**Kick-off: desk-top force-feedback master arm**

Our teleoperation customers steer seven-axis robots they cannot touch. They need a master arm that stands on the desk, follows the operator's hand and returns the robot's contact forces to it. It needs seven driven axes, a full-hand grip with a finger trigger and a thumb button, its own controller, and a status readout that faces the operator. We plan 120 a year.

**Use**
- The hand must be able to work out to at least 700 mm horizontally from the middle of the base.
- The arm must give the hand 5 N for as long as asked and 10 N in short peaks, also at full stretch.
- A released grip stays where it was left.
- People lean on grips: 50 N downward at the palm must do no damage in any pose.
- On an emergency stop or a power failure the arm must hold its pose.
- It runs all day in a dry, slightly dusty room at about 25 °C.
- No lead may hang along the arm, where a sleeve could catch it.

**Fit**
- The desks have four through-holes for M6 bolts, on 160 x 140 mm, reached from below.
- The base may take 270 x 250 mm, without mated plugs.
- One person carries and mounts the arm: 11 kg at most.
- Supply is the customers' 48 V, 360 W desk adapter.

**Making it**
We are a machining and assembly shop. Tooling made for this product must stay at jigs and fixtures, with no moulds or dies. A small team builds each arm with hand tools, so each driven joint should be built and tested on the bench before it goes into the arm.

---

**What full stretch asks of the joints**

The palm can be 813 mm from the shoulder axis: links of 250, 200, 149 and 51, a paddle of 100, and 63 from the grip's axis to its front bar. I estimate 4.8 kg beyond the shoulder, centred 0.38 m out. That is 4.8 x 9.81 x 0.38 = 17.9 N m. The hand's 5 N adds 4.1, so the shoulder must hold 22.0 N m. The same sum gives about 11 N m at the elbow and 5 at the forearm pitch.

A leaning hand is the strength case: 50 x 0.813 + 17.9 = 58.6 N m at the shoulder.

**A serial arm whose links step sideways**

A parallel linkage keeps its motors in the base. But at 700 mm to one side, struts from a 270 mm base run almost parallel and resist sideways force poorly. It would need a driven wrist as well.

I choose a serial chain: base yaw, three parallel pitch axes, forearm roll, wrist pitch, and grip twist. Links in one plane would meet when the elbow folds. Here upper link, middle link and forearm lie side by side, so the elbow turns from 0 to 140°. The price is a forearm 111 mm to the side, which twists the links.

**Low gearing, so the hand can move it**

Long holding in a shut housing limits a motor to about 13 kPa of shear in its air gap. A direct-drive shoulder 24 mm long would then need a rotor of about 210 mm. A 100:1 reducer would allow a tiny motor, but for the same rotor its inertia at the hand is 25 times that of 20:1, and the hand would feel its friction.

So I use frameless motors with hollow planetary reducers, in three diameters. A gear stage passes 95 %.

- J1, yaw: 1.24 N m x 9 x 0.90 gives 10 N m. The hand's 5 N asks 4.3.
- J2, shoulder: 1.24 x 20 x 0.90 gives 22.4 N m, rated 22.3, against 22.0.
- J3, elbow: 0.46 x 39.5 x 0.86 gives 15.6, rated 14.6, against 11.
- J4, forearm pitch: 0.46 x 19.6 x 0.86 gives 7.7, rated 7.2, against 5.
- J5 and J6, roll and wrist: 0.175 x 19 x 0.86 gives 2.85, rated 2.27, against 1.4 and 1.6.
- J7, grip: 0.175 x 9.96 x 0.90 gives 1.57, against 0.4.

J2 has almost nothing to spare, so a torsion spring round the shoulder axis helps it. Its 4 mm wire, coiled 5.25 turns on 50 mm, gives 3.1 N m per radian. It is slack at the back stop, 123° from level, so it gives 6.7 N m there and J2 is left with about 15. A counterweight 150 mm behind the axis would need 4.6 kg for the same help and break the mass limit.

**One joint module, built on the bench**

Each module runs from output flange through crossed roller bearing, reducer, motor, encoders and drive board. J1 to J4 also have a spring-applied brake. J5 and J6 share the small module's parts, but for a three-stage gear set and the longer housing, guard tube and liner that make room for it.

J1's output bearing has the largest tilting load. The leaning hand and the arm's weight put about 62 N m on it, or 2 x 62 / 0.058 = 2.1 kN as an equivalent load on the 50 x 66 x 8 bearing, whose static rating is about 7 kN.

Rubbing seals would add friction that the hand feels. I rely on shielded ball bearings and gaps of about 1 mm between moving shells.

**An aluminium skeleton under thin shells**

Load-bearing plastic shells would save parts, but nylon is about 40 times less stiff than aluminium. The two long links are therefore 6061 box tubes, 40 x 40 x 2, with milled fittings plugged, bonded and bolted into their ends. With a section modulus of 3,670 mm³, 58.6 N m gives 16 MPa. With the paddle turned outward instead, the hand twists the tube with 50 x 0.275 = 13.8 N m. With the links' weight that stays under 4 MPa, because the section is closed.

Each axis ends on a hardened pin with a polyurethane sleeve. J2's is the worst: 58.6 N m at 36 mm radius is 1,630 N, 4.25 mm above its support, or 1,100 MPa in the 4 mm pin. The balance spring's leg rests on the same pin farther out and raises this to an estimated 1,400 MPa. That needs a hardened dowel. At the standard's least hardness, 550 HV, its tensile strength is about 1,800 MPa; the supplier must confirm a yield limit above the load, or the pin must be thicker. Away from the stops J2 gives way at its peak of 29 N m, or at 1.5 x 20 = 30 N m once its brake is on, so the arm sinks under a leaning hand and spares J2's gears. With brakes on, J3 and J4 slip only at 0.9 x 39.5 = 36 and 0.9 x 19.6 = 18 N m, above the peaks of 24 and 12 that spare their gears. Their brakes need slip clutches of 0.6 N m, which still hold the arm's weight; the model doesn't have them yet.

**A base that is bolted, not heavy**

The stretched arm would tip any base of this size and mass, so the desk bolts hold it. They screw into an 8 mm aluminium cross under the pedestal. With the 62 N m along a diagonal, one bolt pulls 62 / 0.213 = 290 N. At 60 mm from the pedestal that bends the 40 mm wide arm to 41 MPa.

The power board, controller and computer stand beside the pedestal. The display faces forward, the sockets face back.

**A grip that tells pull from trigger**

The grip is a closed loop: a thick post, and a slim front bar with the trigger on its inner side. A six-axis sensor of 250 N and 6 N m sits under the post; with the grip tilted, the leaning hand puts up to 50 x 0.083 = 4.1 N m on it. The trigger's spring is preloaded to 11 N at the finger, about twice the lasting force, so that force alone does not pull it.

**Making 120 a year without moulds**

Shells are sintered in PA12 and painted. Most walls are 1.6 mm; the base has 2.5. The process gives hollow curved forms, lips and screw bosses in one piece, but each shell must be open enough to empty out the powder. Light rings are printed in amber resin.

Housings, shields and flanges are turned, so their bearing seats and pilots are round steps. Hubs, ring plates and the wrist yoke are milled from few sides, with inside corners that a cutter can reach. Motors, reducers, bearings, brakes and the sensor are bought; several are specified by size and rating, and suppliers must confirm them.

**One cable through every axis**

A bus of eight thin cores, later six and then five, runs from board to board through a lined tube in each joint. The tube turns with the output and keeps the bus off the fast shaft. The bores are 8.2 and 6.2 mm, too small for a plug, so each length is threaded with its contacts crimped and takes its housing at the next board.

The stop cuts motor power and the brake line together, while logic stays on. The dropped relays also short the motor rail through 4.7 ohms, which brakes every motor.

**Building and servicing it**

Modules come first, then the base with J1, the turret with J2, and each link outward. The balance spring goes on at the back stop, where it is slack. Caps, covers and the forearm sleeve go on only after the plugs behind them. J1's board is reached from below through a 66 mm hole. Taking a link off means releasing contacts from their housing, which is slow.

**Check against the brief**

- Seven driven axes, trigger, thumb button, controller, display: met.
- Reach of 700 mm: met, 845 from the base's axis.
- 5 N lasting: met in torque, with J2 at 99 % of its rating without its spring and about 69 % with it. I estimate about 66 °C in J3's housing; to be tested.
- 10 N peak: met. J2 needs 26.0 of 29 N m, J3 13.8 of 24, J4 6.8 of 12.
- Released grip stays: torque suffices; friction and control to be tested.
- 50 N leaning: met by calculation for tubes and desk plate, at 16 and 41 MPa against about 240 for 6061-T6. J2's stop pin and the gears of J3 and J4 stay open until the changes above are settled; the whole arm to be tested.
- Holding the pose after a stop or a power failure: missed. J1 to J4 lock. The arm's weight doesn't turn the yaw, but without a brake any push would; J1's holds 1.5 x 9 = 13.5 N m, or 16 N sideways at full stretch. Forearm roll, wrist and grip have no brakes, and the wrist sinks, by estimate at under 60°/s. Before release J5 to J7 must get brakes too. The small modules have no room for them, so these and the paddle's shell must grow, and the sums for J2 to J6, the mass and the supply must be redone. The model still lacks these brakes and the larger modules and shell.
- All-day use in dust: to be tested, since the gaps are open.
- No lead along the arm: met.
- Desk holes: met, four M6 threads on 160 x 140 mm. Base: met, 240 x 219 mm of 270 x 250.
- Mass of 11 kg: the first budget was 8.4 kg and the parts now add up to about 9.6; met on paper, to be weighed.
- Supply: met on paper, to be tested. The controller keeps the motors to 6 A, or 288 W. The logic rail, brakes included, is fused at 1 A, or 48 W, and the 5 V converter gives 15 W. That leaves 9 W for losses and the stop relays.
- No moulds or dies, modules built on the bench: met. Each has its own motor, encoders and drive board, so it can be tested there too.

Sideways stiffness at the palm is the other weak spot. I estimate 9 N/mm for the skeleton alone; bearings and gears will lower it.

design.py (build123d, millimetres) builds the pieces and their assembly, and ends with product, the parts list, where each made piece names the folder of its shop programs. Its other words: bodies: what moves as one, the first standing still; joins: how the copies of a body hold; joints: a tree, each at 0 in the pose drawn; holds_by: the pair that keeps a setting, or hand, or load; stops: copies that meet at the end of a range; couples: gears, screws, belts and cables; springs: their two ends; cables: drawn only; order: each copy with the way it comes from, and how far; show: about six seconds of the product at work; stands: false if it is held, hung or bolted down; mounted: what a wall, door or bench holds; yearly: how many are made in a year; spec: the ratings, loads, sizes and flows of such a product; drives: what moves each axis; tools: tool points with their payload. Part 1 of 5:

FILE: design.py
"""Desk-top force-feedback master arm: seven driven axes, a loop grip with trigger, and the controller in its base."""

import math
from bisect import bisect
from collections import defaultdict, namedtuple
from functools import cache, partial
from itertools import accumulate

from build123d import *


# ---------------------------------------------------------------- axes
BASE_TURN = 60
J1_Z = 160
J2_X, J2_Z = 32, 300
UPPER_L, MIDDLE_L, FORE_L, WRIST_L, PADDLE_L = 250, 200, 149, 51, 100
J2_POSE, J3_POSE, J4_POSE, J5_POSE, J6_POSE = 34, 96.5, 7, 12, 12
FORE_Y = 111  # the links step sideways from joint to joint
DECK_Z = 15
HEAD_X, HEAD_Z, HEAD_TILT = 16, 121, 16
FACET_Y, FACET_Z, FACET_LEAN = -102, 85, 16
PORT_Y, PORT_Z = 95, 68

# Each link's frame: X runs along it, Y is the axis that a pitching one turns about.
BASE = Rot(0, 0, BASE_TURN)
TURRET = Location()
UPPER = Pos(J2_X, 0, J2_Z) * Rot(0, J2_POSE - 90, 0)
MIDDLE = UPPER * Pos(UPPER_L, 0, 0) * Rot(0, J3_POSE, 0)
FORE = MIDDLE * Pos(MIDDLE_L, 0, 0) * Rot(0, J4_POSE, 0)
WRIST = FORE * Pos(FORE_L + WRIST_L, FORE_Y, 0) * Rot(J5_POSE, 0, 0)
PADDLE = WRIST * Rot(0, -J6_POSE, 0)
GRIP = PADDLE * Pos(PADDLE_L, 0, DECK_Z)
HEAD = Pos(HEAD_X, 0, HEAD_Z) * Rot(0, -HEAD_TILT, 0)  # in the grip
FACET = Pos(0, FACET_Y, FACET_Z) * Rot(90 - FACET_LEAN, 0, 0)  # in the base, Z outward
PORTS = Pos(0, PORT_Y, PORT_Z) * Rot(-90, 0, 180)  # in the base, Z outward
RISER = Plane((J2_X, 0, J2_Z), x_dir=(0, 0, -1), z_dir=(1, 0, 0))  # in the turret, X downward

# ---------------------------------------------------------------- skin
WALL, BASE_WALL, SEAM, GAP = 1.6, 2.5, 0.4, 1
SECTION_COUNTS = (10, 16, 22, 26, 32, 34, 40, 46)  # numbers of sections through which a loft runs fair
LIP_L, LIP_T, LIP_PLAY = 4, 1.4, 0.3

# A drum stands on a joint's axis at x. It is widest (r) at y, and rounds off over `near` toward -Y and `far` toward +Y; n is how full it is.
Drum = namedtuple("Drum", "x r y near far n")
# A link is its drums, the rows (x, y0, y1, z0, z1, n) of its neck, and the width over which they run together.
Link = namedtuple("Link", "drums rows blend")
J2_FACE, J2_GAP, J3_FACE, J3_GAP, J3_BACK, J4_FACE, J4_GAP, J4_BACK, J6_GAP = -48, 28, -38, 14, 104, 4, 61, 141, -10
UPPER_SEAM, MIDDLE_SEAMS, FORE_SEAM, DOME_SEAM, RISER_SEAM = 193, (78, 140), 52, -38, 62
RISER_SKIN = Link([Drum(0, 48.5, 64, 68, 38, 2.7)],
                  [(0, 35, 84, -38, 32, 2.8), (40, 26, 91, -66, 36, 3), (70, 18, 90, -70, 30, 3), (95, 16, 86, -66, 21, 3), (112, 14, 78, -58, 11, 2.8), (124, 14, 60, -50, -4, 2.5), (130, 20, 44, -44, -20, 2.3)], 10)
UPPER_SKIN = Link([Drum(0, 44.5, 12, 66, 36, 4.6), Drum(UPPER_L, 53, 14, 62, 24, 2.8)],
                  [(-5, -18, 34, -30, 30, 2.3), (25, -27, 42, -41, 41, 2.3), (65, -31, 42, -42, 47, 2.3), (135, -34, 35, -41, 48, 2.3), (193, -35, 25, -40, 48, 2.4), (225, -31, 18, -38, 46, 2.4), (255, -18, 16, -28, 30, 2.3)], 11)
MIDDLE_SKIN = Link([Drum(0, 53, 24, 30, 86, 3.6), Drum(MIDDLE_L, 45, 48, 49, 45, 2.8)],
                   [(-25, 44, 84, -20, 34, 2.4), (-5, 34, 99, -32, 50, 2.6), (20, 29, 102, -34, 57, 2.6), (45, 29, 103, -36, 55, 2.5), (73, 27, 104, -37, 52, 2.4), (115, 25, 102, -38, 49, 2.3), (140, 25, 96, -39, 51, 2.3),
                    (160, 26, 84, -37, 54, 2.4), (182, 30, 74, -32, 50, 2.4), (205, 36, 64, -22, 32, 2.3)], 13)
FORE_SKIN = Link([Drum(0, 52.5, 104, 62, 42, 2.6)],
                 [(-5, 86, 132, -28, 34, 2), (25, 77, 146, -39, 42, 2), (52, 70, 152, -42, 42, 2), (100, 71, 151, -40, 40, 2), (150, 74, 148, -37, 37, 2)], 12)  # its drum is round, to turn, and so leaves a notch beside the middle link
WRIST_SKIN = Link([Drum(0, 33, 24, 75, 35, 2.6)],
                  [(-52, -37, 37, -37, 37, 2), (-40, -35, 37, -33, 33, 2.2), (-27, -33, 37, -26, 26, 2.6), (-10, -26, 34, -23, 23, 2.5), (5, -12, 24, -14, 14, 2.3)], 6)
# The rim behind the elbow drum ends on a land: inside that diameter it is cut back to these points (y, z)
ELBOW_RIM_D, ELBOW_RIM = 116, [(J3_GAP, 40.6), (17.2, 37.2), (20.5, 31.4), (23.8, 22), (26.4, 3), (23.3, -18), (20.5, -25.2), (16.8, -31.2), (J3_GAP, -34.4)]
BALL = Drum(0, 34.5, -30, 30, 29, 2.5)
BALL_RIM, PADDLE_ROOT, PADDLE_HOLLOW, SCOOP_X, SCOOP_Y, SCOOP_LEAN = 10, 13.5, 35, 25, (-27, 35), 7
DECK_SEAM = [(0, 24), (35, 16), (60, 10), (190, 8)]  # (x, z)
# Rows (x, y0, y1): where the tub's wall leans in under the deck, its inside runs upright to the seam along these lines
TUB_RIM = [(12, -52, 47), (25, -51.3, 47), (35, -50, 46), (42, -48, 44.6), (54, -43.1, 40.2), (60, -41.3, 38.3), (72, -36.6, 34.4), (80, -33.6, 32.6), (90, -31.2, 30.8), (100, -28, 28)]
TURRET_R, TURRET_Z0, TURRET_Z1, TURRET_SHOULDER = 60, 162, 254, 58
TURRET_SEAM, HATCH_W, HATCH_TOP = -10, 72, 232
LEDGE_X = 26  # from there to the hatch the turret's front is thicker by a ledge

# Rows (x, y0, y1, z0, z1, n, widest at z): n is one number, or (above, below).
PADDLE_ROWS = [(PADDLE_ROOT, -58, 52, -32, 30, (4, 3.6), -3), (35, -54, 50, -38, 25, (4.5, 3.3), -4), (58, -45, 42, -42, 16, (6, 3.2), -6), (66, -42, 39, -44, DECK_Z, (6.5, 3.2), -6), (80, -36, 35, -45, DECK_Z, (7, 3.2), -7),
               (100, -32, 32, -46, DECK_Z, (7, 3.2), -8), (120, -31, 31, -46, DECK_Z, (7, 3.1), -8), (140, -30, 30, -42, DECK_Z, (7, 2.8), -5), (157, -27, 27, -33, DECK_Z, (6, 2.5), 0), (168, -21, 21, -21, DECK_Z, (5, 2.3), 4),
               (175, -13, 13, -8, DECK_Z, (4, 2.2), 7), (178, -5, 5, 3, 13, (2.5, 2.1), 9)]
HEAD_ROWS = [(-77, -27, 27, -23, 17, (2.8, 2.4), -1), (-40, -27, 27, -23, 17, (2.8, 2.4), -1), (0, -27, 27, -21, 15, (3, 2.4), -1), (40, -26, 26, -21, 13, (3.2, 2.4), -1), (77, -26, 26, -21, 12, (3.2, 2.4), -1)]
PAD_ROWS = [(-28, -23, 23, 0, 21, 2.6, 9), (5, -23, 23, 0, 20, 2.6, 8), (40, -23, 23, 0, 18, 2.6, 6), (76, -23, 23, 0, 16, 2.6, 4)]
HEAD_NOSE, PAD_NOSE = 28, 24
PAD_X, PAD_L, PAD_W, PAD_FLOOR, EDGE_W = 24, 100, 46, 4, 2.5
BUTTON_X, BUTTON_D, BUTTON_TOP, BUTTON_WELL = -47, 27, 23, 30
# Upright bodies of the grip: rows (height, y0, y1, -front, -back, n). Toward the head they tilt with it.
FOOT_ROWS = [(GAP, -24, 24, -73, 36, 3), (3, -24, 24, -73, 36, 3), (6, -22, 22, -71, 33, 2.9), (9, -19, 19, -67, 28, 2.7), (11, -14, 14, -58, 22, 2.5), (12, -7, 7, -44, 12, 2.3)]
POST_ROWS = [(4, -21, 21, -44, 31, 2.4), (9, -20, 20, -34, 27, 2.4), (14, -18, 18, -26, 21, 2.4), (22, -17, 17, -19, 18, 2.4), (42, -16, 16, -15, 17, 2.4), (62, -16, 16, -10, 22, 2.4), (74, -17, 17, -8, 28, 2.4),
             (83, -19, 19, -11, 35, 2.4), (91, -21, 21, -18, 44, 2.4), (98, -23, 23, -30, 50, 2.4), (105, -23, 23, -42, 49, 2.4), (111, -20, 20, -44, 42, 2.4)]
BAR_ROWS = [(6, -13, 13, -67, -40, 2.2), (12, -10, 10, -64, -47, 2.2), (18, -11, 11, -67, -50, 2.4), (32, -12, 12, -72, -51, 2.8), (50, -12, 12, -74, -52, 2.8), (68, -12, 12, -74, -53, 2.8), (82, -13, 13, -75, -52, 2.8),
            (91, -15, 15, -78, -47, 2.6), (98, -19, 19, -83, -38, 2.4), (104, -21, 21, -86, -28, 2.4), (110, -18, 18, -84, -30, 2.4)]
GRIP_TILT_FROM, GRIP_TILT_TO = 15, 85
# The base: rows (z, half width, front, back, corner radius).
BAND_ROWS = [(18, 114, -109, 99, 40), (22, 118, -113, 102, 43), (29, 120, -115, 104, 45), (37, 120, -115, 104, 45)]
COVER_ROWS = [(37, 120, -115, 104, 45), (56, 119, -113, 102, 44), (75, 118, -110, 99, 43), (93, 116, -106, 96, 41), (110, 114, -101, 93, 39), (124, 111, -96, 90, 38), (135, 106, -90, 87, 38), (143, 99, -84, 83, 38),
              (148, 89, -79, 79, 38), (150, 78, -74, 74, 38)]
SIDE_SEAM = [(125, 132), (59, 131), (16, 126), (-20, 119), (-40, 112), (-62, 99), (-82, 82), (-95, 67), (-104, 55), (-110, 47), (-114, 41), (-117, 36)]  # (y, z)
WING_TIP, SEAM_RUN_OUT = 83, [(84, 41), (76, 39), (64, 36.8)]  # (x, z); the side shell's wings end blunt, and a hairline in the hood carries their seam on
FACET_W, FACET_H, FACET_R, FACET_FLARE, FACET_WALL = 174, 72, 22, 1.8, 4
WINDOW_X, WINDOW_W, WINDOW_H, WINDOW_R, WINDOW_T, WINDOW_LEDGE = -10, 128, 66, 18, 2, 6
LENS_X, LENS_W, LENS_H = 78, 14, 35
DISH_D, COLLAR_D, COLLAR_Z0, COLLAR_Z1 = 145, 120, 141, 158
RING_D = {"Shoulder": 65, "Elbow": 73, "Forearm": 57}
RING_W, RING_PROUD, CAP_T, CAP_MARK, FORE_CAP_MARK = 3.5, 0.3, 2, 11, (10, 2)
# Fine marks in the skin: a hairline round the upper link's root with a pinhole on it, a pinhole in the riser, a dimple on the middle link and one on the grip's cover, a short parting line on the wrist.
HAIRLINE_X, HAIRLINE_DEPTH, PINHOLE_D, UPPER_PINHOLE_Z, RISER_PINHOLE = 55, 0.3, 1.2, 2, (65.5, 207)
DIMPLE_AT, COVER_DIMPLE_AT, DIMPLE_D, DIMPLE_DEPTH, WRIST_TICK = (194, 49), (-28, 12), 4, 0.6, (-45, -38, 3)
REAR_CAP_D, REAR_OPENING = 58, 40
WRIST_BACK, WRIST_CAP_D, WRIST_OPENING, WRIST_CAP_RISE = 54, 40, 33, 4

# ---------------------------------------------------------------- holes and fits
PITCH = {2: 0.4, 2.5: 0.45, 3: 0.5, 4: 0.7, 5: 0.8, 6: 1}
CLEAR = {2: 2.4, 2.5: 2.9, 3: 3.4, 4: 4.5, 5: 5.5, 6: 6.6}  # ISO 273
CAP_HEAD = {2: 3.8, 2.5: 4.5, 3: 5.5, 4: 7, 5: 8.5}  # ISO 4762
COUNTERBORE = {2.5: 5, 3: 6, 4: 8}
KEY = {2: 1.5, 2.5: 2, 3: 2.5, 4: 3, 5: 4}
SINK, DRILL_POINT, EDGE = 2.24, 140, 0.3  # ISO 10642 heads
SLIP, BOND, CLOSE = 0.04, 0.05, 0.02  # play of pilots, of bonded seats, and of dowels and output bearings
NIP = 0.15  # beside a clamped bearing ring, metal stops that far short of metal
SMALL_SCREW, BIG_SCREW = 2.2, 2.9  # thread-forming, for the shells
PILOT, THROUGH, BOSS, WELL = {2.2: 1.8, 2.9: 2.3}, {2.2: 2.6, 2.9: 3.3}, {2.2: 6, 2.9: 7}, {2.2: 4.8, 2.9: 6.2}
UP, DOWN = (0, 0, 1), (0, 0, -1)
# kind: drill, ream, tap, or for a screw of that size clear, sunk or bored (`head` deep); `out` points out of the face.
Holes = namedtuple("Holes", "kind d points out depth blind head", defaults=(False, 0))

# ---------------------------------------------------------------- sockets on the boards
# The mouth lies at (x, y), `high` off the board's top (side 1) or underside (-1); its lead leaves toward that angle, or upright.
Socket = namedtuple("Socket", "x y side high toward", defaults=(None,))
DRIVE_SOCKETS = {"in": Socket(16, 0, 1, 1.7, 0), "out": Socket(-9.5, 16.5, 1, 1.7, 300), "light": Socket(-11.5, -13, 1, 1.4, 120), "motor": Socket(-8, -21, -1, 1.5, 165), "brake": Socket(-20, 11, -1, 1.4, 60)}
WRIST_SOCKETS = {"in": Socket(11.5, 0, 1, 1.4, 0), "out": Socket(-5.5, 9.5, 1, 1.4, 300), "motor": Socket(-8.6, -13.1, -1, 1.4, 150)}
POWER_SOCKETS = {"supply": Socket(0, 48, 1, 11), "reset": Socket(21, 36, 1, 7), "pendant": Socket(21, 22, 1, 7), "arm": Socket(21, 0, 1, 7), "link": Socket(10, -48, 1, 7)}
CONTROLLER_SOCKETS = {"link": Socket(-12, -46, 1, 2.2, 270), "lamp": Socket(12, -46, 1, 2.2, 270), "computer": Socket(26, 0, 1, 2.2, 0)}
GRIP_SOCKETS = {"bus": Socket(-13, 0, -1, 4.3), "force": Socket(-21, 0, -1, 4.3)}
LAMP_SOCKET = Socket(0, 0, -1, 4.3)

# ---------------------------------------------------------------- joint modules
RECESS, AIR, SHIELD_PILOT, SHIELD_PLAY, SHIELD_T, SHIELD_BOSS, FLANGE_PILOT = 1, 0.5, 2, 0.06, 3, 1, 1.5
WAVE_GAP, WAVE_H, WAVE_T, WAVE_W = 1, 1.3, 0.2, 1.5  # the wave washer behind the rotor: its room, its free height, its strip
DISC_GAP, DISC_T, MAGNET_H, TAIL_L = 1.4, 1.6, 1.5, 2.5  # the output's encoder disc runs that far off the board
BRAKE_D, BRAKE_T, BRAKE_HUB, BRAKE_PCD, BRAKE_GRIP = 40, 10, 22, 33, 6
FLAT, KEY_D, KEY_H, KEY_L, KEY_AT = 0.5, 4, 0.8, 5, (90, 270)  # flats on the rotor shaft; round keys on the ring gear
BELL_FLOOR = 2  # the seats of the large and the medium rotor are hollowed to a bell
THREE, SIX, FOUR = (60, 180, 300), range(30, 360, 60), range(45, 360, 90)
LEAD_ANGLE, BRAKE_LEAD_ANGLE, WAIST_SLOPE, STOP_OVER, TUBE_WALL, TUBE_EDGE, TUBE_SUNK = 150, 125, 25, 3, 0.5, 0.2, 3
DOWEL_PROUD, BUS_D, WRIST_BUS_D, FLAT_D = 3, 3, 2.2, 1.2
SEAT_DOWEL, SEAT_DOWEL_IN = (2, 10), 4  # it clocks a module on its seat
CLAMP_AT, CLAMP_W, CLAMP_FOOT, CLAMP_CLEAR, CLAMP_FAN, CLAMP_ROOF, CLAMP_JAW = 120, 4.4, 1.5, 1.3, 2.4, 0.8, 2  # the bar that holds the bus on a drive board
SQUEEZE, SLEEVE_WALL = 0.4, 0.9  # rubber that grips the bus is that much smaller than it
LINER_WALL, LINER_FLARE, LINER_PLAY, LINER_TIGHT = 0.35, 0.5, 0.1, 0.1  # the liner slips through the guard tube, and is pressed into the flange's bore


class Size:
    """One size of joint module. Z is its axis and points to the output, whose face is z = 0; the stop pin stands on +X."""

    def __init__(self, name, **sizes):
        self.name = self.family = name
        self.__dict__.update(sizes)
        self.race = (self.bearing[0] + self.bearing[1]) / 2
        self.head = self.race - 1
        self.z_clamp = -RECESS - GAP
        self.z_bearing = self.z_clamp - self.clamp_t
        self.z_gear = self.z_bearing - self.bearing[2]
        self.z_foot = self.z_gear - FLANGE_PILOT
        self.z_web = self.z_gear - self.gear_l - AIR
        self.z_motor = self.z_web - self.journal[2] - 1
        self.z_stack = self.z_motor + self.trough - AIR - self.winding
        self.z_back = self.z_stack - self.stack
        self.z_shield = self.z_back - self.winding - AIR + self.rear_trough
        self.z_rear = self.z_shield + self.proud
        self.z_wave = self.z_rear - self.journal[2] - WAVE_GAP
        self.z_end = self.z_shield - SHIELD_PILOT
        self.z_mount = self.z_end - SHIELD_T
        self.z_boss = self.z_mount - SHIELD_BOSS
        self.z_board = self.z_boss - self.post_l
        self.z_tip = self.z_board + DISC_GAP + DISC_T + AIR
        self.z_tail = self.z_tip + self.tip[2] + AIR
        self.z_hub = self.z_tail + TAIL_L
        self.z_sun = self.z_web + AIR + self.sun_l
        self.hub = self.journal[0] - 1
        self.tail = self.guard + 3
        self.liner = self.guard - 2 * TUBE_WALL - LINER_PLAY


# gear: module and teeth of the ring; trough, rear_trough: how far the winding reaches round the front bearing, and into the shield; proud: how far the rear bearing stands out of the shield;
# collar: the rotor's stop on its shaft; bell: the diameters between which its seat is hollow; pin: diameter, length, depth; lead: slot, its radius, the bundle in it;
# sleeve: between which radii the bus is gripped on the board; fan: half the width of its cores at the plug; guide_l: how far its guide runs in the hub; corner: the inside radii of the hub.
BIG = dict(journal=(15, 24, 5), tip=(10, 15, 4), guard=10, clamp_t=3.5, clamp_m=2.5, clamp_l=8, rim_t=4, mount_m=3, mount_l=12, ring=SIX, mounts=range(0, 360, 60), seat_dowel_at=330,
           carrier_m=3, carrier_at=THREE, carrier_hold=6.5, dowel_at=120, pad=1.5, brake_room=True, magnet=(33, 40), disc=29.5, hub_nose=18, hub_t=1.5, post_l=18, post_pcd=54,
           board=(60, 12, 1.6), sockets=DRIVE_SOCKETS, bus=BUS_D, eye_rise=2.8, sleeve=(8, 11), fan=6.5, keyhole=9, guide_l=28, corner=4.2, kind="Drive",
           rear_trough=0, proud=1, collar=1.5)
LARGE = Size("Large", bearing=(50, 66, 8), body=78, waist=74, neck=74, rim=90, clamp_pcd=71, mount_pcd=84, boss=76, gear=(0.5, 120), gear_d=63, gear_l=16, sun_l=6, stator=70, stack=24, winding=4, trough=4,
             trough_w=8, rotor=(40, 50), bell=(19, 35), lead=(4.5, 29, 2.7), out_m=4, out_pcd=40, carrier_l=16, dowel=(3, 22), pin=(4, 20, 9), pin_r=36, **BIG)
MEDIUM = Size("Medium", bearing=(40, 51, 5), body=64, waist=64, neck=58, rim=76, clamp_pcd=57, mount_pcd=70, boss=61, gear=(0.5, 90), gear_d=48, gear_l=19, sun_l=4, stator=60, stack=14, winding=4, trough=4,
              trough_w=12, rotor=(32, 40), bell=(18, 28), lead=(4.5, 23, 2.7), out_m=3, out_pcd=31, carrier_l=12, dowel=(3, 20), pin=(4, 18, 7), pin_r=28.5, **BIG)
LITTLE = dict(bearing=(20, 31, 5), body=43, waist=43, neck=38, rim=54, clamp_pcd=37.5, mount_pcd=48, boss=41, gear=(0.3, 90), gear_d=29, sun_l=2.5, stator=40, stack=12, winding=2.5, trough=2.5,
              trough_w=5, rear_trough=1.5, proud=0.2, collar=0.8, rotor=(20, 27), out_m=2.5, out_pcd=15, carrier_l=12, dowel=(2, 18), pin=(3, 12, 4.5), pin_r=18.5,
              journal=(12, 18, 4), tip=(8, 12, 3.5), guard=8, clamp_t=2.5, clamp_m=2, clamp_l=6, rim_t=3, mount_m=2.5, mount_l=10, ring=FOUR, mounts=FOUR, seat_dowel_at=0,
              carrier_m=2.5, carrier_at=(0, 180), carrier_hold=5.5, dowel_at=90, pad=1.25, brake_room=False, magnet=(24.5, 28.5), disc=23.5, hub_nose=13.2, hub_t=2.5, post_l=8, post_pcd=34,
              lead=(3.5, 17.2, 1.8), board=(40, 7.2, 1), sockets=WRIST_SOCKETS, bus=WRIST_BUS_D, eye_rise=4.4, sleeve=(4.2, 6.6), fan=5, keyhole=6, guide_l=23, corner=3, kind="Wrist drive")
SMALL = Size("Small", gear_l=10, **LITTLE)
LONG = Size("Long", family="Small", gear_l=14, **LITTLE)  # a small module with a third stage: only its housing, guard tube and liner are its own

# ---------------------------------------------------------------- skeleton
# A long link is a square tube between two milled fittings. Each is a plate at its module, and a deep block from there to the plug that is bonded in the tube.
HUB_T, HUB_H, RING_T, PLATE_T, WRIST_T, BEAM_T, BLOCK_W, BLEND = 10, 20, 10, 8, 6, 6, 46, 9
SPINE_W, SPINE_WALL = 40, 2
PLUG_L, PLUG_PLAY, PLUG_WALL, PLUG_FLOOR, PLUG_CORNER, PLUG_SCREWS = 20, 0.2, 3, 6, 6.5, (11, 8)
PLUG_HALF = (SPINE_W - PLUG_PLAY) / 2 - SPINE_WALL
UPPER_PLATE_Y, MIDDLE_PLATE_Y = -1, 48  # the faces of the ring plates that J3 and J4 stand on
J2_Y = UPPER_PLATE_Y - RECESS
J3_Y = UPPER_PLATE_Y - MEDIUM.z_mount
J4_Y = MIDDLE_PLATE_Y - MEDIUM.z_mount
J6_Y, J7_Z = -27, DECK_Z + GAP
Spine = namedtuple("Spine", "y start short length plate_y front")  # the tube's middle line lies in its hub's face; it stops `short` of the next axis; the ring plate's block stands `front` before the plate
UPPER_SPINE, MIDDLE_SPINE = Spine(J2_Y + RECESS, 42, 62, UPPER_L, UPPER_PLATE_Y, 10), Spine(J3_Y - RECESS, 36, 57, MIDDLE_L, MIDDLE_PLATE_Y, 7)
RING_BLOCK = (-54, -24, 22)  # from, to, height
RING_TRIM, WRIST_TRIM, HUB_TRIM, HUB_WELL, HUB_HORN = 34, 23, {"J2": 36.5, "J3": 29, "J4": 29}, {"J2": 57, "J3": 38, "J4": 38}, {"J2": 20, "J3": 4, "J4": 4}
RING_SHELL_SCREWS, RING_SHELL_GRIP, RING_SHELL_PILOT, HUB_SHELL_PCD, LUG_T = [(-41, 12.5), (-41, -12.5)], 12, 7.4, 44, 3
UPPER_LUGS, WAY_W, GUIDE_WALL, GUIDE_FLOOR, SLOT_Z = [(31, 18), (31, -18)], 9, 1, (7, 0.9), 3.5  # the bus runs that far off a flange
GUIDE_JAWS_X, LOOP_HALF, LOOP_STEP, LOOP_LEAD = 11, 13, 12, 10  # where a guide grips the bus; its service loop in a spine
ARBOR_D, ARBOR_BORE, ARBOR_PCD, ARBOR_L, ARBOR_FLOOR, ARBOR_EYE = 43, 29, 22, UPPER_PLATE_Y - PLATE_T - DOME_SEAM, 4, 12
ARBOR_BEARING, ARBOR_DOWEL, ARBOR_DOWELS_AT = (35, 44, 5), (3, 10), (120, 240)
EDGE_DOWEL, EDGE_DOWEL_IN, BLOCK_DOWEL = (2, 8), 5, (5, 16)  # two in each butt joint
ROLL_T, ROLL_D, TINE_PCD, TINE_W, TINE_H, TINE_SCREWS, FORK_THROAT, FORK_STEP, SLEEVE_PCD = 7, 66, 52, 8, 22, 7, 44, 40, 60
FORK_END, TINE_Z = FORE_L + LONG.z_mount - ROLL_T, FORE_Y - J4_Y + RECESS
YOKE_T, YOKE_HALF, YOKE_CHEEK, YOKE_CORNER, YOKE_NOSE, YOKE_CHEEK_Y, YOKE_SHELL_SCREWS, YOKE_EYE = 8, 16.5, 3.5, 5.2, -13.5, -8, [(-30, 8.5), (-30, -8.5)], (-35, 7)
PADDLE_HUB_R, PADDLE_HUB_T, PADDLE_WELL, PADDLE_WAY, BALL_SCREW_X = 20, 12, 21, 39, 4
PADDLE_HEEL, PADDLE_HEEL_Y, PADDLE_HEEL_TOP = (46, 70), (-33, -12), -14
PADDLE_SCREWS, PADDLE_DOWELS = [(x, y) for x in (51, 65) for y in (-28.5, -16.5)], [(58, -29.5), (58, -15.5)]
BEAM_Z = J7_Z + SMALL.z_mount  # its top face
TUB_SCREWS, DECK_SCREWS = [(133, 0), (66, -7)], [(68, 9), (145, 0), (162, 0)]
TURRET_PLATE_T, TURRET_PLATE_D, TURRET_RIM = 9, 106, (112, 4)
BLOCK_Z = J1_Z - RECESS + TURRET_PLATE_T
BRACKET_Y = J2_Y - LARGE.z_mount  # its front face
BRACKET_T, BRACKET_WING = 20, (60, 266)  # below the module it is twice as thick, toward the front
BLOCK_X, BLOCK_FOOT, BLOCK_PAD, BLOCK_PAD_Y = (-12, 24), (26, 48), (202, 234), BRACKET_Y + RING_T - BRACKET_T
BLOCK_FOOT_SCREWS, BLOCK_PAD_SCREWS = [(-7, 43.5), (6, 43.5), (19, 42)], [(x, z) for x in (-4, 16) for z in (210, 226)]
BLOCK_FOOT_DOWELS, BLOCK_PAD_DOWELS = [(-7, 32), (7, 32)], [(-8, 218), (20, 218)]
RISER_SCREWS, TURRET_SCREWS = [(-4, 244), (18, 244), (-4, 321), (68, 321)], [(-22, 232), (33, 232)]  # (x, z)
SPRING_D, SPRING_WIRE, SPRING_PITCH, SPRING_COILS, SPRING_LEG, SPRING_PRELOAD = 50, 4, 4.2, 5.25, 28, 66  # it is slack at the back stop of J2, and is fitted there
SPRING_Z, HOOK_R, HOOK_L, SHOULDER_PIN_L, PIN_COLLAR = PLATE_T + SPRING_WIRE / 2 + 0.8, 6, 4, 32, (8, 5)
SEAT_DEPTH, SEAT_FLOOR, SEAT_OPENING, LIGHT_BOARD, LIGHT_SCREWS, LIGHT_LEAD = 6, 11, 26, (49, 28, 1.6), [(0, 18.5), (0, -18.5)], (-19, 0)
PLUG_WINDOWS = [(12, 24, -42, 42), (12, 24.5, 197, 256), (16, 22, 180, 198)]  # in a light's seat, radii and angles: over the drive board's inlet, over its light socket, and from there to the lead's hole
LEG_T, LEG_SPAN, BARB, BARB_H, VENT_W, VENT_PITCH = 1, 26, 0.7, 2.6, 2, 4.5
SENSOR_D, SENSOR_T, SENSOR_GRIP, SENSOR_PCD, SENSOR_DOWELS = 27, 12, 5, 19, (23, (25, 205))
POST_FLANGE_T, POST_D, POST_BORE, POST_TOP, POST_FLATS, POST_FLATS_Z = 3, 13, 7, 55, 11, 22  # the four flats stand as a diamond to the grip's seam
POST_RIBS, POST_RIB_H, POST_SCREW_X, POST_LUG, POST_INSERT, PEG_D = (29, 47), 10, 9.5, 5, (2.5, 5), 3
GRIP_GAP_TOP, SENSOR_LEAD_X = 78, -2.3
GRIP_SCREWS = [(-36, 96), (58, 8), (70, 122)]  # (x, z)
COVER_SCREWS, GRIP_BOARD, GRIP_BOARD_Z, GRIP_BOARD_SCREWS = [(-10, 16), (-10, -16), (56, 9), (56, -9)], (-58, 24, 1.6), -4, [(-30, 0), (38, 0)]
PAD_LEDS, PAD_LED_INSET, PAD_BOARD_INSET, PAD_WEB = 20, 2.2, 0.7, 2  # the cover's floor is slotted under the light, but for a web after every second LED
SWITCH_W, SWITCH_H, SWITCH_STEM, BUTTON_TRAVEL, BUTTON_SKIRT_Z = 12, 7, (5, 8), 1, 9
TRIGGER_PIVOT, TRIGGER_T, TRIGGER_BACK, TRIGGER_HEEL, TRIGGER_TOP, TRIGGER_TIP = (56, 96), 12, 55, 51, 110, 22
TRIGGER_SWING = 12  # until the lever lies nearly flush in the bar
TRIGGER_FRONT = [(41, TRIGGER_TOP), (37, 96), (33, 82), (35, 73), (41, 64), (39, 53), (37, 40), (40, 28), (47, TRIGGER_TIP)]
TRIGGER_TAIL, TRIGGER_SPRING, TRIGGER_SPRING_Z = 60, (7, 0.8, 19), 66  # the lever starts at 11 N, twice the arm's rated pull, and is home at 18 N
HALL_X, HORN_W, HORN_Z = 29, 6.4, -7.5  # in the head: the Hall chip under the grip board, and the horn that holds the trigger's magnet up to it

# ---------------------------------------------------------------- inside the base
FOOT_D, FOOT_H, DESK_BOLTS = 30, 6, [(x, y) for x in (-80, 80) for y in (-70, 70)]  # 4 x M6 on 160 x 140
PLINTH_FLOOR, PLINTH_RIM, PLINTH_EDGE = 3, 8, 8
BALLAST_W, BALLAST_D, BALLAST_R, BALLAST_T, SERVICE_EYE = 208, 158, 18, 8, 66  # J1's board is changed from below, through the eye
BALLAST_HUB, BALLAST_ARM, BALLAST_BAR, BALLAST_FILLET = 100, 40, 14, 3
BALLAST_Z = FOOT_H + PLINTH_FLOOR
PEDESTAL_D, PEDESTAL_WAIST, PEDESTAL_RIM, PEDESTAL_PCD, PEDESTAL_WINDOW = 92, 82, 12, 84, (20, 46)
BASE_SCREWS, BASE_BOSS_D, BASE_BOSS_H = [(x, y) for x in (-50, 50) for y in (-95, 85)], 10, 7
COLLAR_SKIRT, COLLAR_WEB, COLLAR_PCD = 104, 3, 112
BOARD_X, BOARD_SIZE, BOARD_HOLES, BOARD_POST, UPPER_POST = 76, (56, 96, 1.6), [(x, y) for x in (-24.5, 24.5) for y in (-29, 29)], 6, 16  # single-board computer, holes 58 x 49
POWER_SIZE, POWER_Y, POWER_HOLES = (56, 140, 1.6), -5, [(x, y) for x in (-24.5, 24.5) for y in (-58, 58)]
LCD_SIZE, LCD_HOLES, LAMP_BOARD, LAMP_HOLES, LAMP_STAND = (122, 62, 5), [(x, y) for x in (-56, 56) for y in (-35, 35)], (14, 52, 1.6), [(0, 22), (0, -22)], 5
PORT_PLATE, PORT_PITCH, PORT_D, PORT_SCREWS = (142, 40, 2), 25, 16, [(x, y) for x in (-66, 66) for y in (-14, 14)]
RESET_TRAVEL, STOP_TRAVEL, STOP_BOX, STOP_HEAD_D, STOP_PLUG_L, STOP_GLAND = 2, 5, (64, 44), 40, 38, (12, 14)
STOP_AT = Pos(95, 190, 0)  # the emergency stop is a desk box on a lead of 2 m: in use it stands by the operator's free hand

# ---------------------------------------------------------------- joints
# seat: the module's place on the link that holds it; pose and limits: the next link's angle there; clock: where the stop pin stands.
# suns: the teeth of each planetary stage's sun, from the motor on; all stages run in one ring.
# Ratings are in N m, after gearing that passes 95 % a stage, and degrees a second. Every motor is sized to give its rated torque at the air-gap shear that a shut housing bears for long.
# J3 to J6 carry weight all day inside nylon shells, and are rated below their motors.
# A peak is what the board's 3 A give, 1 A in the wrist; J3 to J6 are held below that, to spare their gears.
Joint = namedtuple("Joint", "name on moves size seat pose limits clock suns brake rated peak speed")
J1 = Joint("J1", "base", "turret", LARGE, BASE * Pos(0, 0, J1_Z) * Rot(0, 0, -90), 90 - BASE_TURN, (-150, 150), 270, (60, 60), True, 10, 13, 180)
J2 = Joint("J2", "turret", "upper link", LARGE, Pos(J2_X, J2_Y, J2_Z) * Rot(90, 0, 90), -J2_POSE, (-90, 30), 150, (40, 30), True, 22.3, 29, 180)
J3 = Joint("J3", "upper link", "middle link", MEDIUM, UPPER * Pos(UPPER_L, J3_Y, 0) * Rot(-90, 0, 0), J3_POSE, (0, 140), 240, (42, 42, 30), True, 14.6, 24, 180)
J4 = Joint("J4", "middle link", "forearm", MEDIUM, MIDDLE * Pos(MIDDLE_L, J4_Y, 0) * Rot(-90, 0, 0), J4_POSE, (-100, 100), 180, (60, 60, 42), True, 7.2, 12, 240)
J5 = Joint("J5", "forearm", "wrist", LONG, FORE * Pos(FORE_L, FORE_Y, 0) * Rot(0, 90, 0), J5_POSE, (-150, 150), 270, (54, 54, 54), False, 2.27, 3.8, 360)
J6 = Joint("J6", "wrist", "paddle", LONG, WRIST * Pos(0, J6_Y, 0) * Rot(90, 0, 0), J6_POSE, (-74, 86), 180, (54, 54, 54), False, 2.27, 3.8, 360)  # 160 in all, set off the middle to clear the wrist shell
J7 = Joint("J7", "paddle", "grip", SMALL, PADDLE * Pos(PADDLE_L, 0, J7_Z), 0, (-80, 80), 180, (46, 38), False, 1.57, 2.7, 360)
JOINTS = (J1, J2, J3, J4, J5, J6, J7)


# ================================================================ forms
def rod(d, a, b):
    way = Vector(b) - Vector(a)
    return Solid.make_cylinder(d / 2, way.length, Plane(a, z_dir=way))


def brick(x0, x1, y0, y1, z0, z1):
    return Solid.make_box(x1 - x0, y1 - y0, z1 - z0, Plane((x0, y0, z0)))


def about_y(points, x=0):
    """The outline (radius, y) turned about a joint's axis."""
    return Solid.revolve(Face(Wire.make_polygon([(x, y, -r) for r, y in points])), 360, Axis((x, 0, 0), (0, 1, 0)))


def about_z(points):
    """The outline (radius, z) turned about Z."""
    return Solid.revolve(Face(Wire.make_polygon([(r, 0, z) for r, z in points])), 360, Axis.Z)


def polar(r, angle):
    return r * math.cos(math.radians(angle)), r * math.sin(math.radians(angle))


def circle_of(d, angles):
    return [polar(d / 2, a) for a in angles]


def eased(rows, stations):
    """A function that gives the row at any station, on curves that pass through the rows and never overshoot them."""
    steps = [b - a for a, b in zip(stations, stations[1:])]
    rates = [[(v - u) / h for u, v in zip(a, b)] for a, b, h in zip(rows, rows[1:], steps)]
    slopes = [rates[0], *([2 * p * q / (p + q) if p * q > 0 else 0 for p, q in zip(a, b)] for a, b in zip(rates, rates[1:])), rates[-1]]

    def row(s):
        k = min(max(bisect(stations, s) - 1, 0), len(steps) - 1)
        h = steps[k]
        t = min(max((s - stations[k]) / h, 0), 1)
        return [(1 + 2 * t) * (1 - t) ** 2 * a + t * (1 - t) ** 2 * h * p + t * t * (3 - 2 * t) * b + t * t * (t - 1) * h * q for a, b, p, q in zip(rows[k], rows[k + 1], slopes[k], slopes[k + 1])]
    return row


def closed_curve(points):
    return Wire([Edge.make_spline(points, periodic=True, parameters=list(range(len(points) + 1)))])


def section(x, y0, y1, z0, z1, above, below, mid, count=36):
    """An oval across X, widest at height mid; 2 makes its upper or lower half an ellipse, 6 nearly square."""
    fine = []
    for k in range(401):
        c, s = polar(1, 0.9 * k - 50)
        power, high = (2 / above, z1 - mid) if s > 0 else (2 / below, z0 - mid)
        fine.append(Vector(x, (y0 + y1) / 2 + (y1 - y0) / 2 * math.copysign(abs(c) ** power, c), mid + high * abs(s) ** power))
    run = [0, *accumulate((b - a).length for a, b in zip(fine, fine[1:]))]
    spots = [(bisect(run, s := run[-1] * k / count) - 1, s) for k in range(count)]
    return closed_curve([fine[i] + (fine[i + 1] - fine[i]) * ((s - run[i]) / (run[i + 1] - run[i])) for i, s in spots])


def domed(row, depth):
    """Rows that close a body's end over that depth."""
    x, y0, y1, z0, z1, above, below, mid = row
    return [(x + depth * (1 - math.sqrt(1 - f * f)), y0 * f, y1 * f, mid + (z0 - mid) * f, mid + (z1 - mid) * f, above, below, mid) for f in (0.12, 0.25, 0.4, 0.55, 0.7, 0.82, 0.92, 0.98, 1)]


def lofted(rows, wall=0, nose=0, count=22, upright=False, tilt=0):
    """A smooth solid along X through the rows; with a wall, the room inside it. A nose rounds both ends; an upright one runs along Z, and its upper rows may tilt."""
    rows = [(*r[:5], *(r[5] if isinstance(r[5], tuple) else (r[5], r[5])), r[6] if len(r) > 6 else (r[3] + r[4]) / 2) for r in rows]
    near = [(rows[max(k - 1, 0)], rows[min(k + 1, len(rows) - 1)]) for k in range(len(rows))]
    rows = [(r[0], *(r[i] + wall * math.hypot(1, (b[i] - a[i]) / (b[0] - a[0])) * (1 if i % 2 else -1) for i in range(1, 5)), *r[5:]) for r, (a, b) in zip(rows, near)]
    if nose:
        rows = domed((rows[0][0] + wall, *rows[0][1:]), nose - wall) + rows[1:-1] + domed((rows[-1][0] - wall, *rows[-1][1:]), wall - nose)[::-1]
    run = [0, *accumulate(math.hypot(b[0] - a[0], max(abs(v - u) for u, v in zip(a[1:5], b[1:5]))) for a, b in zip(rows, rows[1:]))]
    row = eased(rows, run)
    lean = eased([(0,), (0,), (tilt,), (tilt,)], [0, GRIP_TILT_FROM, GRIP_TILT_TO, HEAD_Z])
    rows = [row(run[-1] * k / (count - 1)) for k in range(count)]
    return Solid.make_loft([Pos(0, 0, r[0]) * Rot(0, -90 - lean(r[0])[0], 0) * section(0, *r[1:]) if upright else section(*r) for r in rows])


def off_oval(u, v, a, b, n):
    """How far (u, v) lies outside an oval of half axes a and b."""
    p, q = abs(u) / a + 1e-9, abs(v) / b + 1e-9
    k = (p ** n + q ** n) ** (1 / n)
    return (k - 1) / math.hypot((p / k) ** (n - 1) / a, (q / k) ** (n - 1) / b)


def drum_radius(drum, y):
    return drum.r * max(1 - (abs(y - drum.y) / (drum.near if y < drum.y else drum.far)) ** drum.n, 0) ** (1 / drum.n)


def crossing(depth, far=130):
    """The distance along a ray at which it leaves the body."""
    a, b, fa, fb = 0, far, depth(0), depth(far)
    for _ in range(40):
        c = (a * fb - b * fa) / (fb - fa)
        fc = depth(c)
        if abs(fc) < 1e-4:
            break
        a, b, fa, fb = (c, b, fc, fb / 2) if fc < 0 else (a, c, fa / 2, fc)
    return c

def link_section(link, x, wall, count=44):
    """The outline of a link at x, where its drum and neck run together; with a wall, that far inside."""
    stations = [r[0] for r in link.rows]
    row = eased(link.rows, stations)
    _, y0, y1, z0, z1, n = row(x)
    slant = math.hypot(1, max(abs(b - a) for a, b in zip(row(x - 1)[1:5], row(x + 1)[1:5])) / 4)
    beyond = max(stations[0] - x, x - stations[-1], 0)
    drum = min(link.drums, key=lambda d: abs(d.x - x))

    def depth(y, z):
        a = off_oval(y - (y0 + y1) / 2, z - (z0 + z1) / 2, (y1 - y0) / 2, (z1 - z0) / 2, n) / slant + beyond ** 2 / 8
        b = off_oval(math.hypot(x - drum.x, z), y - drum.y, drum.r, drum.near if y < drum.y else drum.far, drum.n)
        return min(a, b) - max(link.blend * 1.5 - abs(a - b), 0) ** 3 / (13.5 * link.blend ** 2) + wall

    yc, zc = min([(drum.y, 0), ((y0 + y1) / 2, (z0 + z1) / 2)], key=lambda p: depth(*p))
    for _ in range(2):
        back, front = crossing(lambda s: depth(yc + s, zc)), crossing(lambda s: depth(yc - s, zc))
        yc += (back - front) / 2
        up, down = crossing(lambda s: depth(yc, zc + s)), crossing(lambda s: depth(yc, zc - s))
        zc += (up - down) / 2
    ways = [polar(1, math.degrees(math.atan2(s * (up + down), c * (back + front)))) for c, s in circle_of(2, [360 * k / count - 50 for k in range(count)])]
    reach = [crossing(lambda t: depth(yc + t * c, zc + t * s)) for c, s in ways]
    return [(x, yc + t * c, zc + t * s) for t, (c, s) in zip(reach, ways)]


def link_body(link, start, end, wall=0, at=Plane.XY, steep=False):
    """A link's skin from start to end, or with a wall the room inside it. An end that is a Drum closes round that drum; one that stands steep on its neck takes closer sections."""
    pitch, power, spacing, points = (1.5, 6, 4, 60) if steep else (4, 1, 5, 44)
    closes = isinstance(start, Drum)
    drum, way, stop = (start, 1, end) if closes else (end, -1, start) if isinstance(end, Drum) else (None, 1, end)
    stop += way * bool(wall)
    trial = [drum.x - way * (drum.r - wall) * math.cos(math.radians(a)) for a in (2, 4, 7, 11, 16, 22, 30, 40, 50, 60, 70, 80, 90)] if drum else [start - bool(wall)]
    steps = round(abs(stop - trial[-1]) / pitch)
    trial += [trial[-1] + (stop - trial[-1]) * (k + 1) / steps for k in range(steps)]
    outlines = [link_section(link, x, wall, 24 if steep else 12) for x in trial]
    run = [0, *accumulate((sum(d ** power for d in map(math.dist, a, b)) / len(a)) ** (1 / power) for a, b in zip(outlines, outlines[1:]))]
    station, count = eased([(x,) for x in trial], run), min(SECTION_COUNTS, key=lambda n: abs(n - run[-1] / (spacing if drum else 10)))
    return Solid.make_loft([at * closed_curve(link_section(link, station(run[-1] * k / (count - 1))[0], wall, points)) for k in range(count)])


def base_body(rows, wall=0):
    """The base's skin through those rows, or with a wall the room inside it."""
    run = [0, *accumulate(math.dist(a[:2], b[:2]) for a, b in zip(rows, rows[1:]))]
    row, count, outlines = eased(rows, run), 22 if len(rows) > 4 else 10, []
    rows = [row(run[-1] * k / (count - 1)) for k in range(count)]
    near = [(rows[max(k - 1, 0)], rows[min(k + 1, len(rows) - 1)]) for k in range(len(rows))]
    for (z, half, front, back, corner), (a, b) in zip(rows, near):
        normal = Vector(b[0] - a[0], max(a[1] - b[1], 0)).normalized() * wall
        z -= bool(wall) * (not outlines)
        plan = Wire.make_rect(2 * (half - normal.X), back - front - 2 * normal.X, Plane((0, (front + back) / 2, z - normal.Y)))
        outlines.append(plan.fillet_2d(corner - normal.X, plan.vertices()))
    return Solid.make_loft(outlines)


def drum_body(drum, y0, y1, grown=0):
    """A drum alone, from y0 to y1, grown by that much all round."""
    drum = drum._replace(r=drum.r + grown, near=drum.near + grown, far=drum.far + grown)
    ends = [y for a in range(-90, 91, 6) if y0 + 0.05 < (y := drum.y + (drum.near if a < 0 else drum.far) * math.sin(math.radians(a))) < y1 - 0.05]
    y0, y1 = max(y0, drum.y - drum.near), min(y1, drum.y + drum.far)
    side = [Vector(drum.x, y, -drum_radius(drum, y)) for y in sorted({y0, *ends, y1})]
    corners = [side[-1], Vector(drum.x, y1, 0), Vector(drum.x, y0, 0), side[0]]
    outline = Wire([Edge.make_spline(side), *(Edge.make_line(a, b) for a, b in zip(corners, corners[1:]) if (b - a).length > 1e-6)])
    return Solid.revolve(Face(outline), 360, Axis((drum.x, 0, 0), (0, 1, 0)))


@cache
def dome_body(wall=0):
    """The turret's dome, or with a wall the room inside it."""
    r, spring, rise = TURRET_R - wall, TURRET_Z1 - TURRET_SHOULDER, TURRET_SHOULDER - wall
    crown = [Vector(r * c ** (2 / 2.3), 0, spring + rise * s ** (2 / 2.3)) for c, s in circle_of(2, range(0, 81, 10))] + [Vector(4, 0, spring + rise)]
    corners = [crown[-1], Vector(0, 0, spring + rise), Vector(0, 0, TURRET_Z0 - wall), Vector(r, 0, TURRET_Z0 - wall), crown[0]]
    outline = Wire([Edge.make_spline(crown, [(0, 0, 1), (-1, 0, 0)]), *(Edge.make_line(a, b) for a, b in zip(corners, corners[1:]))])
    return Solid.revolve(Face(outline), 360, Axis.Z).rotate(Axis.Z, 200)


def slab(points, plane, half):
    """The outline, drawn on that plane, taken that far to both sides."""
    return Solid.extrude(plane.offset(-half) * (points if isinstance(points, Face) else Face(Wire.make_polygon(points))), plane.z_dir * 2 * half)


def rounded(w, h, r, x=0, y=0, z=0):
    outline = Wire.make_rect(w, h, Plane((x, y, z)))
    return outline.fillet_2d(min(r, w / 2 - 0.01, h / 2 - 0.01), outline.vertices())


def pad(w, h, r, x, y, z0, z1):
    return Solid.extrude(Face(rounded(w, h, r, x, y, z0)), (0, 0, z1 - z0))


def broken(corners):
    """The half section (radius, z) of a turned piece from its corners (diameter, z, chamfer)."""
    points, spots = [], [Vector(c[0] / 2, c[1]) for c in corners]
    for k, corner in enumerate(corners):
        ends = [spots[k] + (spots[j % len(spots)] - spots[k]).normalized() * corner[2] for j in (k - 1, k + 1)] if len(corner) > 2 else [spots[k]]
        points += [(round(p.X, 4), round(p.Y, 4)) for p in ends]
    return points


def half_section(corners):
    return Face(Wire.make_polygon([(r, 0, z) for r, z in broken(corners)]))


def ring_corners(inside, outside, z0, z1, edge=EDGE):
    return [(inside, z1, edge), (outside, z1, edge), (outside, z0, edge), (inside, z0, edge)]


def facing(point, out):
    return Plane(point, z_dir=out).location


def on(z, points):
    return [(x, y, z) for x, y in points]


def bores(*groups):
    """The solids that these holes take out of a piece."""
    solids = []
    for h in groups:
        d = CLEAR[h.d] if h.kind in ("clear", "sunk", "bored") else h.d
        steps = [(0, 0), (d / 2, 0), (d / 2, -h.depth)]
        if h.kind == "sunk":
            steps[1:2] = [(SINK * h.d / 2, 0), (d / 2, (d - SINK * h.d) / 2)]
        if h.kind == "bored":
            steps[1:2] = [(COUNTERBORE[h.d] / 2, 0), (COUNTERBORE[h.d] / 2, -h.head), (d / 2, -h.head)]
        if h.blind:
            pilot, deep = pilot_of(h)
            steps += [(pilot / 2, -h.depth), (pilot / 2, -deep), (0, -deep - pilot / 2 / math.tan(math.radians(DRILL_POINT / 2)))]
        else:
            steps.append((0, -h.depth))
        solids += [facing(p, h.out) * about_z(steps) for p in h.points]
    return solids


def pilot_of(h):
    """The drill that goes before a tap or reamer, and how deep it goes at full size."""
    return (round(h.d - PITCH[h.d], 2), h.depth + 2 * PITCH[h.d]) if h.kind == "tap" else (round(h.d - 0.2, 1), h.depth + 0.6)


def sector(r0, r1, a0, a1, round_ends=False):
    """The face between two radii, from one angle to the other."""
    spot = lambda r, a: Vector(*polar(r, a))
    edges = [Edge.make_three_point_arc(spot(r, a0), spot(r, (a0 + a1) / 2), spot(r, a1)) for r in (r0, r1)]
    for a, side in ((a0, -90), (a1, 90)):
        tip = spot((r0 + r1) / 2, a) + spot((r1 - r0) / 2, a + side)
        edges.append(Edge.make_three_point_arc(spot(r0, a), tip, spot(r1, a)) if round_ends else Edge.make_line(spot(r0, a), spot(r1, a)))
    return Face(Wire(edges))


# ================================================================ joint modules
def turned(corners, *holes):
    with BuildPart() as piece:
        revolve(half_section(corners), Axis.Z)
        if holes:
            add(bores(*holes), mode=Mode.SUBTRACT)
    return piece.part


def slope_length(wide, narrow):
    return round((wide - narrow) / 2 / math.tan(math.radians(WAIST_SLOPE)), 1)


def housing_corners(s):
    collar, ledge, seat = s.z_bearing - s.pin[2] - 3, s.z_end + s.rim_t, s.journal[1] + BOND
    step = [(s.neck, s.z_motor + s.trough + 2), (s.waist, s.z_motor + s.trough + 2)] if s.neck < s.waist else []
    return [(s.bearing[1], s.z_bearing - NIP, EDGE), (s.body, s.z_bearing - NIP, EDGE), (s.body, collar), (s.neck, collar - slope_length(s.body, s.neck)), *step,
            (s.waist, ledge), (s.rim, ledge, EDGE), (s.rim, s.z_end, EDGE),
            (s.stator, s.z_end, 0.5), (s.stator, s.z_stack), (s.stator - 2, s.z_stack), (s.stator - 2, s.z_motor),
            (seat, s.z_motor, EDGE), (seat, s.z_web - 1), (s.journal[1] - 2, s.z_web - 1), (s.journal[1] - 2, s.z_web),
            (s.gear_d, s.z_web), (s.gear_d, s.z_gear, EDGE), (s.bearing[1], s.z_gear)]


def housing_holes(s):
    return [Holes("tap", s.clamp_m, on(s.z_bearing - NIP, circle_of(s.clamp_pcd, s.ring)), UP, s.clamp_l - s.clamp_t + 1, True),
            Holes("ream", s.pin[0] + CLOSE, [(s.pin_r, 0, s.z_bearing - NIP)], UP, s.pin[2] - NIP, True),
            Holes("clear", s.mount_m, on(s.z_end, circle_of(s.mount_pcd, s.mounts)), DOWN, s.rim_t),
            Holes("tap", 2, on(s.z_end, circle_of(s.mount_pcd, (90, 270))), DOWN, s.rim_t),
            Holes("ream", SEAT_DOWEL[0] + CLOSE, on(s.z_end, circle_of(s.mount_pcd, [s.seat_dowel_at])), DOWN, s.rim_t)]


def trough_walls(s):
    """The inner and the outer diameter of a trough that takes an end of the winding."""
    return s.stator - 2 - 2 * s.trough_w, s.stator - 2


def shield_corners(s):
    seat, bore, floor = s.journal[1] + CLOSE, s.journal[1] - 4, s.z_wave
    return [(seat, s.z_shield, EDGE), (s.stator - SHIELD_PLAY, s.z_shield, EDGE), (s.stator - SHIELD_PLAY, s.z_end), (s.rim, s.z_end, EDGE), (s.rim, s.z_mount, EDGE),
            (s.boss - SLIP, s.z_mount), (s.boss - SLIP, s.z_boss, EDGE), (bore, s.z_boss, EDGE), (bore, floor), (seat, floor)]


def shield_holes(s):
    thick = s.z_shield - s.z_boss
    return [Holes("clear", s.mount_m, on(s.z_mount, circle_of(s.mount_pcd, s.mounts)), DOWN, SHIELD_T),
            Holes("sunk", 2, on(s.z_mount, circle_of(s.mount_pcd, (90, 270))), DOWN, SHIELD_T),
            Holes("tap", 2, on(s.z_boss, circle_of(s.post_pcd, THREE)), DOWN, thick),
            Holes("drill", SEAT_DOWEL[0] + 0.1, on(s.z_mount, circle_of(s.mount_pcd, [s.seat_dowel_at])), DOWN, SHIELD_T),
            *([Holes("tap", 2.5, on(s.z_boss, circle_of(BRAKE_PCD, THREE)), DOWN, thick)] if s.brake_room else [])]


def lead_slot(s):
    """It is open to the shield's rim, so that the motor's lead is laid in with its plug on."""
    width, start, end = s.lead[0], s.lead[1], s.rim / 2 + 1
    with BuildSketch() as slot:
        with Locations(polar((start + end) / 2, LEAD_ANGLE)):
            SlotCenterToCenter(end - start, width, rotation=LEAD_ANGLE)
    return slot.sketch


def clamp_corners(s):
    return ring_corners(s.race + 1, s.body, s.z_bearing, s.z_clamp)


def clamp_holes(s):
    return [Holes("sunk", s.clamp_m, on(s.z_clamp, circle_of(s.clamp_pcd, s.ring)), UP, s.clamp_t),
            Holes("ream", s.pin[0] + BOND, [(s.pin_r, 0, s.z_clamp)], UP, s.clamp_t)]


def flange_corners(s):
    """Its seat goes on through the output bearing, and centres the planet carrier."""
    way, seat = s.liner - LINER_TIGHT, s.bearing[0] - CLOSE
    return [(way, 0, 1), (s.head - SLIP, 0, EDGE), (s.head - SLIP, s.z_bearing), (seat, s.z_bearing), (seat, s.z_foot, EDGE),
            (s.guard + BOND, s.z_foot, EDGE), (s.guard + BOND, -TUBE_SUNK), (way, -TUBE_SUNK)]


def flange_holes(s):
    return [Holes("tap", s.out_m, on(0, circle_of(s.out_pcd, s.ring)), UP, -s.z_foot),
            Holes("bored", s.carrier_m, on(0, circle_of(s.out_pcd, s.carrier_at)), UP, -s.z_foot, head=-s.z_gear - s.carrier_l + s.carrier_hold),
            Holes("ream", s.dowel[0] + CLOSE, on(0, circle_of(s.out_pcd, [s.dowel_at])), UP, -s.z_foot)]


def shaft_corners(s):
    d, bore, back, rear = s.journal[0] - SLIP, s.guard + 1, s.z_back, s.z_rear
    shoulder = s.journal[0] + (2.5 if s.brake_room else 1.5)
    brake_seat = [(d, s.z_boss - AIR, 0.2), (s.hub - BOND, s.z_boss - AIR), (s.hub - BOND, s.z_hub)] if s.brake_room else [(d, s.z_hub, 0.2)]
    return [(bore, s.z_sun, 0.2), (s.hub - BOND, s.z_sun, EDGE), (s.hub - BOND, s.z_web + AIR), (d, s.z_web + AIR, 0.2), (d, s.z_motor), (shoulder, s.z_motor), (shoulder, s.z_stack),
            (s.rotor[0] - BOND, s.z_stack, EDGE), (s.rotor[0] - BOND, back), (s.rotor[0] + 3, back), (s.rotor[0] + 3, back - s.collar), (shoulder, back - s.collar), (shoulder, rear),
            (d, rear), *brake_seat, (s.tail - CLOSE, s.z_hub), (s.tail - CLOSE, s.z_tail, 0.2), (bore, s.z_tail, 0.2)]


def encoder_hub_corners(s):
    """On the rotor shaft's tail. It carries the motor's magnet ring, and the bearing that steadies the guard tube's free end."""
    (inside, outside), pocket, top, back = s.magnet, s.tip[1] + CLOSE, s.z_hub - s.z_tip, MAGNET_H + s.hub_t
    return [(s.tail, top, 0.2), (s.hub_nose, top, 0.2), (s.hub_nose, back), (outside, back, 0.2), (outside, MAGNET_H, 0.2), (inside - BOND, MAGNET_H), (inside - BOND, 0, EDGE),
            (pocket, 0, EDGE), (pocket, s.tip[2]), (s.tail, s.tip[2])]


def guard_span(s):
    return s.z_board + DISC_GAP, -TUBE_SUNK


def key_points(s):
    return circle_of(s.gear_d + 2 * KEY_H - KEY_D, KEY_AT)


def housing(s):
    with BuildPart() as piece:
        add(turned(housing_corners(s), *housing_holes(s)))
        with BuildSketch(Plane.XY.offset(s.z_gear)):
            with Locations(*key_points(s)):
                Circle(KEY_D / 2)
        extrude(amount=-KEY_L - 2 * AIR, mode=Mode.SUBTRACT)
        with BuildSketch(Plane.XY.offset(s.z_motor)):
            Circle(trough_walls(s)[1] / 2)
            Circle(trough_walls(s)[0] / 2, mode=Mode.SUBTRACT)
        extrude(amount=s.trough, mode=Mode.SUBTRACT)
    return piece.part


def shield(s):
    with BuildPart() as piece:
        add(turned(shield_corners(s), *shield_holes(s)))
        if s.rear_trough:
            with BuildSketch(Plane.XY.offset(s.z_shield)):
                Circle(trough_walls(s)[1] / 2)
                Circle(trough_walls(s)[0] / 2, mode=Mode.SUBTRACT)
            extrude(amount=-s.rear_trough, mode=Mode.SUBTRACT)
        extrude(Pos(0, 0, s.z_boss) * lead_slot(s), s.z_shield - s.z_boss, dir=UP, mode=Mode.SUBTRACT)
    return piece.part


def clamp_ring(s):
    return turned(clamp_corners(s), *clamp_holes(s))


def flange(s):
    return turned(flange_corners(s), *flange_holes(s))


def shaft_flats(s):
    """From the shoulder to the end of each flat: the sun gear's, and the brake hub's."""
    return [(s.z_web + AIR, s.z_sun), *([(s.z_boss - AIR, s.z_hub)] if s.brake_room else [])]


def rotor_shaft(s):
    with BuildPart() as shaft:
        add(turned(shaft_corners(s)))
        cut(*(brick(s.hub / 2 - FLAT, s.hub, -s.hub, s.hub, *sorted(span)) for span in shaft_flats(s)))
    return shaft.part


def bell_shaft(s):
    with BuildPart() as shaft:
        add(rotor_shaft(s))
        with BuildSketch(Plane.XY.offset(s.z_stack)):
            Circle(s.bell[1] / 2)
            Circle(s.bell[0] / 2, mode=Mode.SUBTRACT)
        extrude(amount=BELL_FLOOR - s.stack, mode=Mode.SUBTRACT)
    return shaft.part


def guard_tube(s):
    start, end = guard_span(s)
    with BuildPart() as tube:
        with BuildSketch(Plane.XY.offset(start)):
            Circle((s.guard - CLOSE) / 2)
            Circle(s.guard / 2 - TUBE_WALL, mode=Mode.SUBTRACT)
        extrude(amount=end - start)
        chamfer(tube.edges().filter_by(GeomType.CIRCLE).sort_by(SortBy.RADIUS)[:2], TUBE_EDGE)
    return tube.part


def clamp_span(s):
    """How far the bus clamp lies from the axis, and half the distance between its screws."""
    return polar(s.post_pcd / 2, 60)


def sleeve_d(s):
    return s.bus - SQUEEZE + 2 * SLEEVE_WALL


def bus_sleeve(s, bus):
    """It is stretched over the bus, and lies in the jaws of a board's clamp or of a hub's guide."""
    return turned(ring_corners(bus - SQUEEZE, sleeve_d(s), *s.sleeve, 0.1))
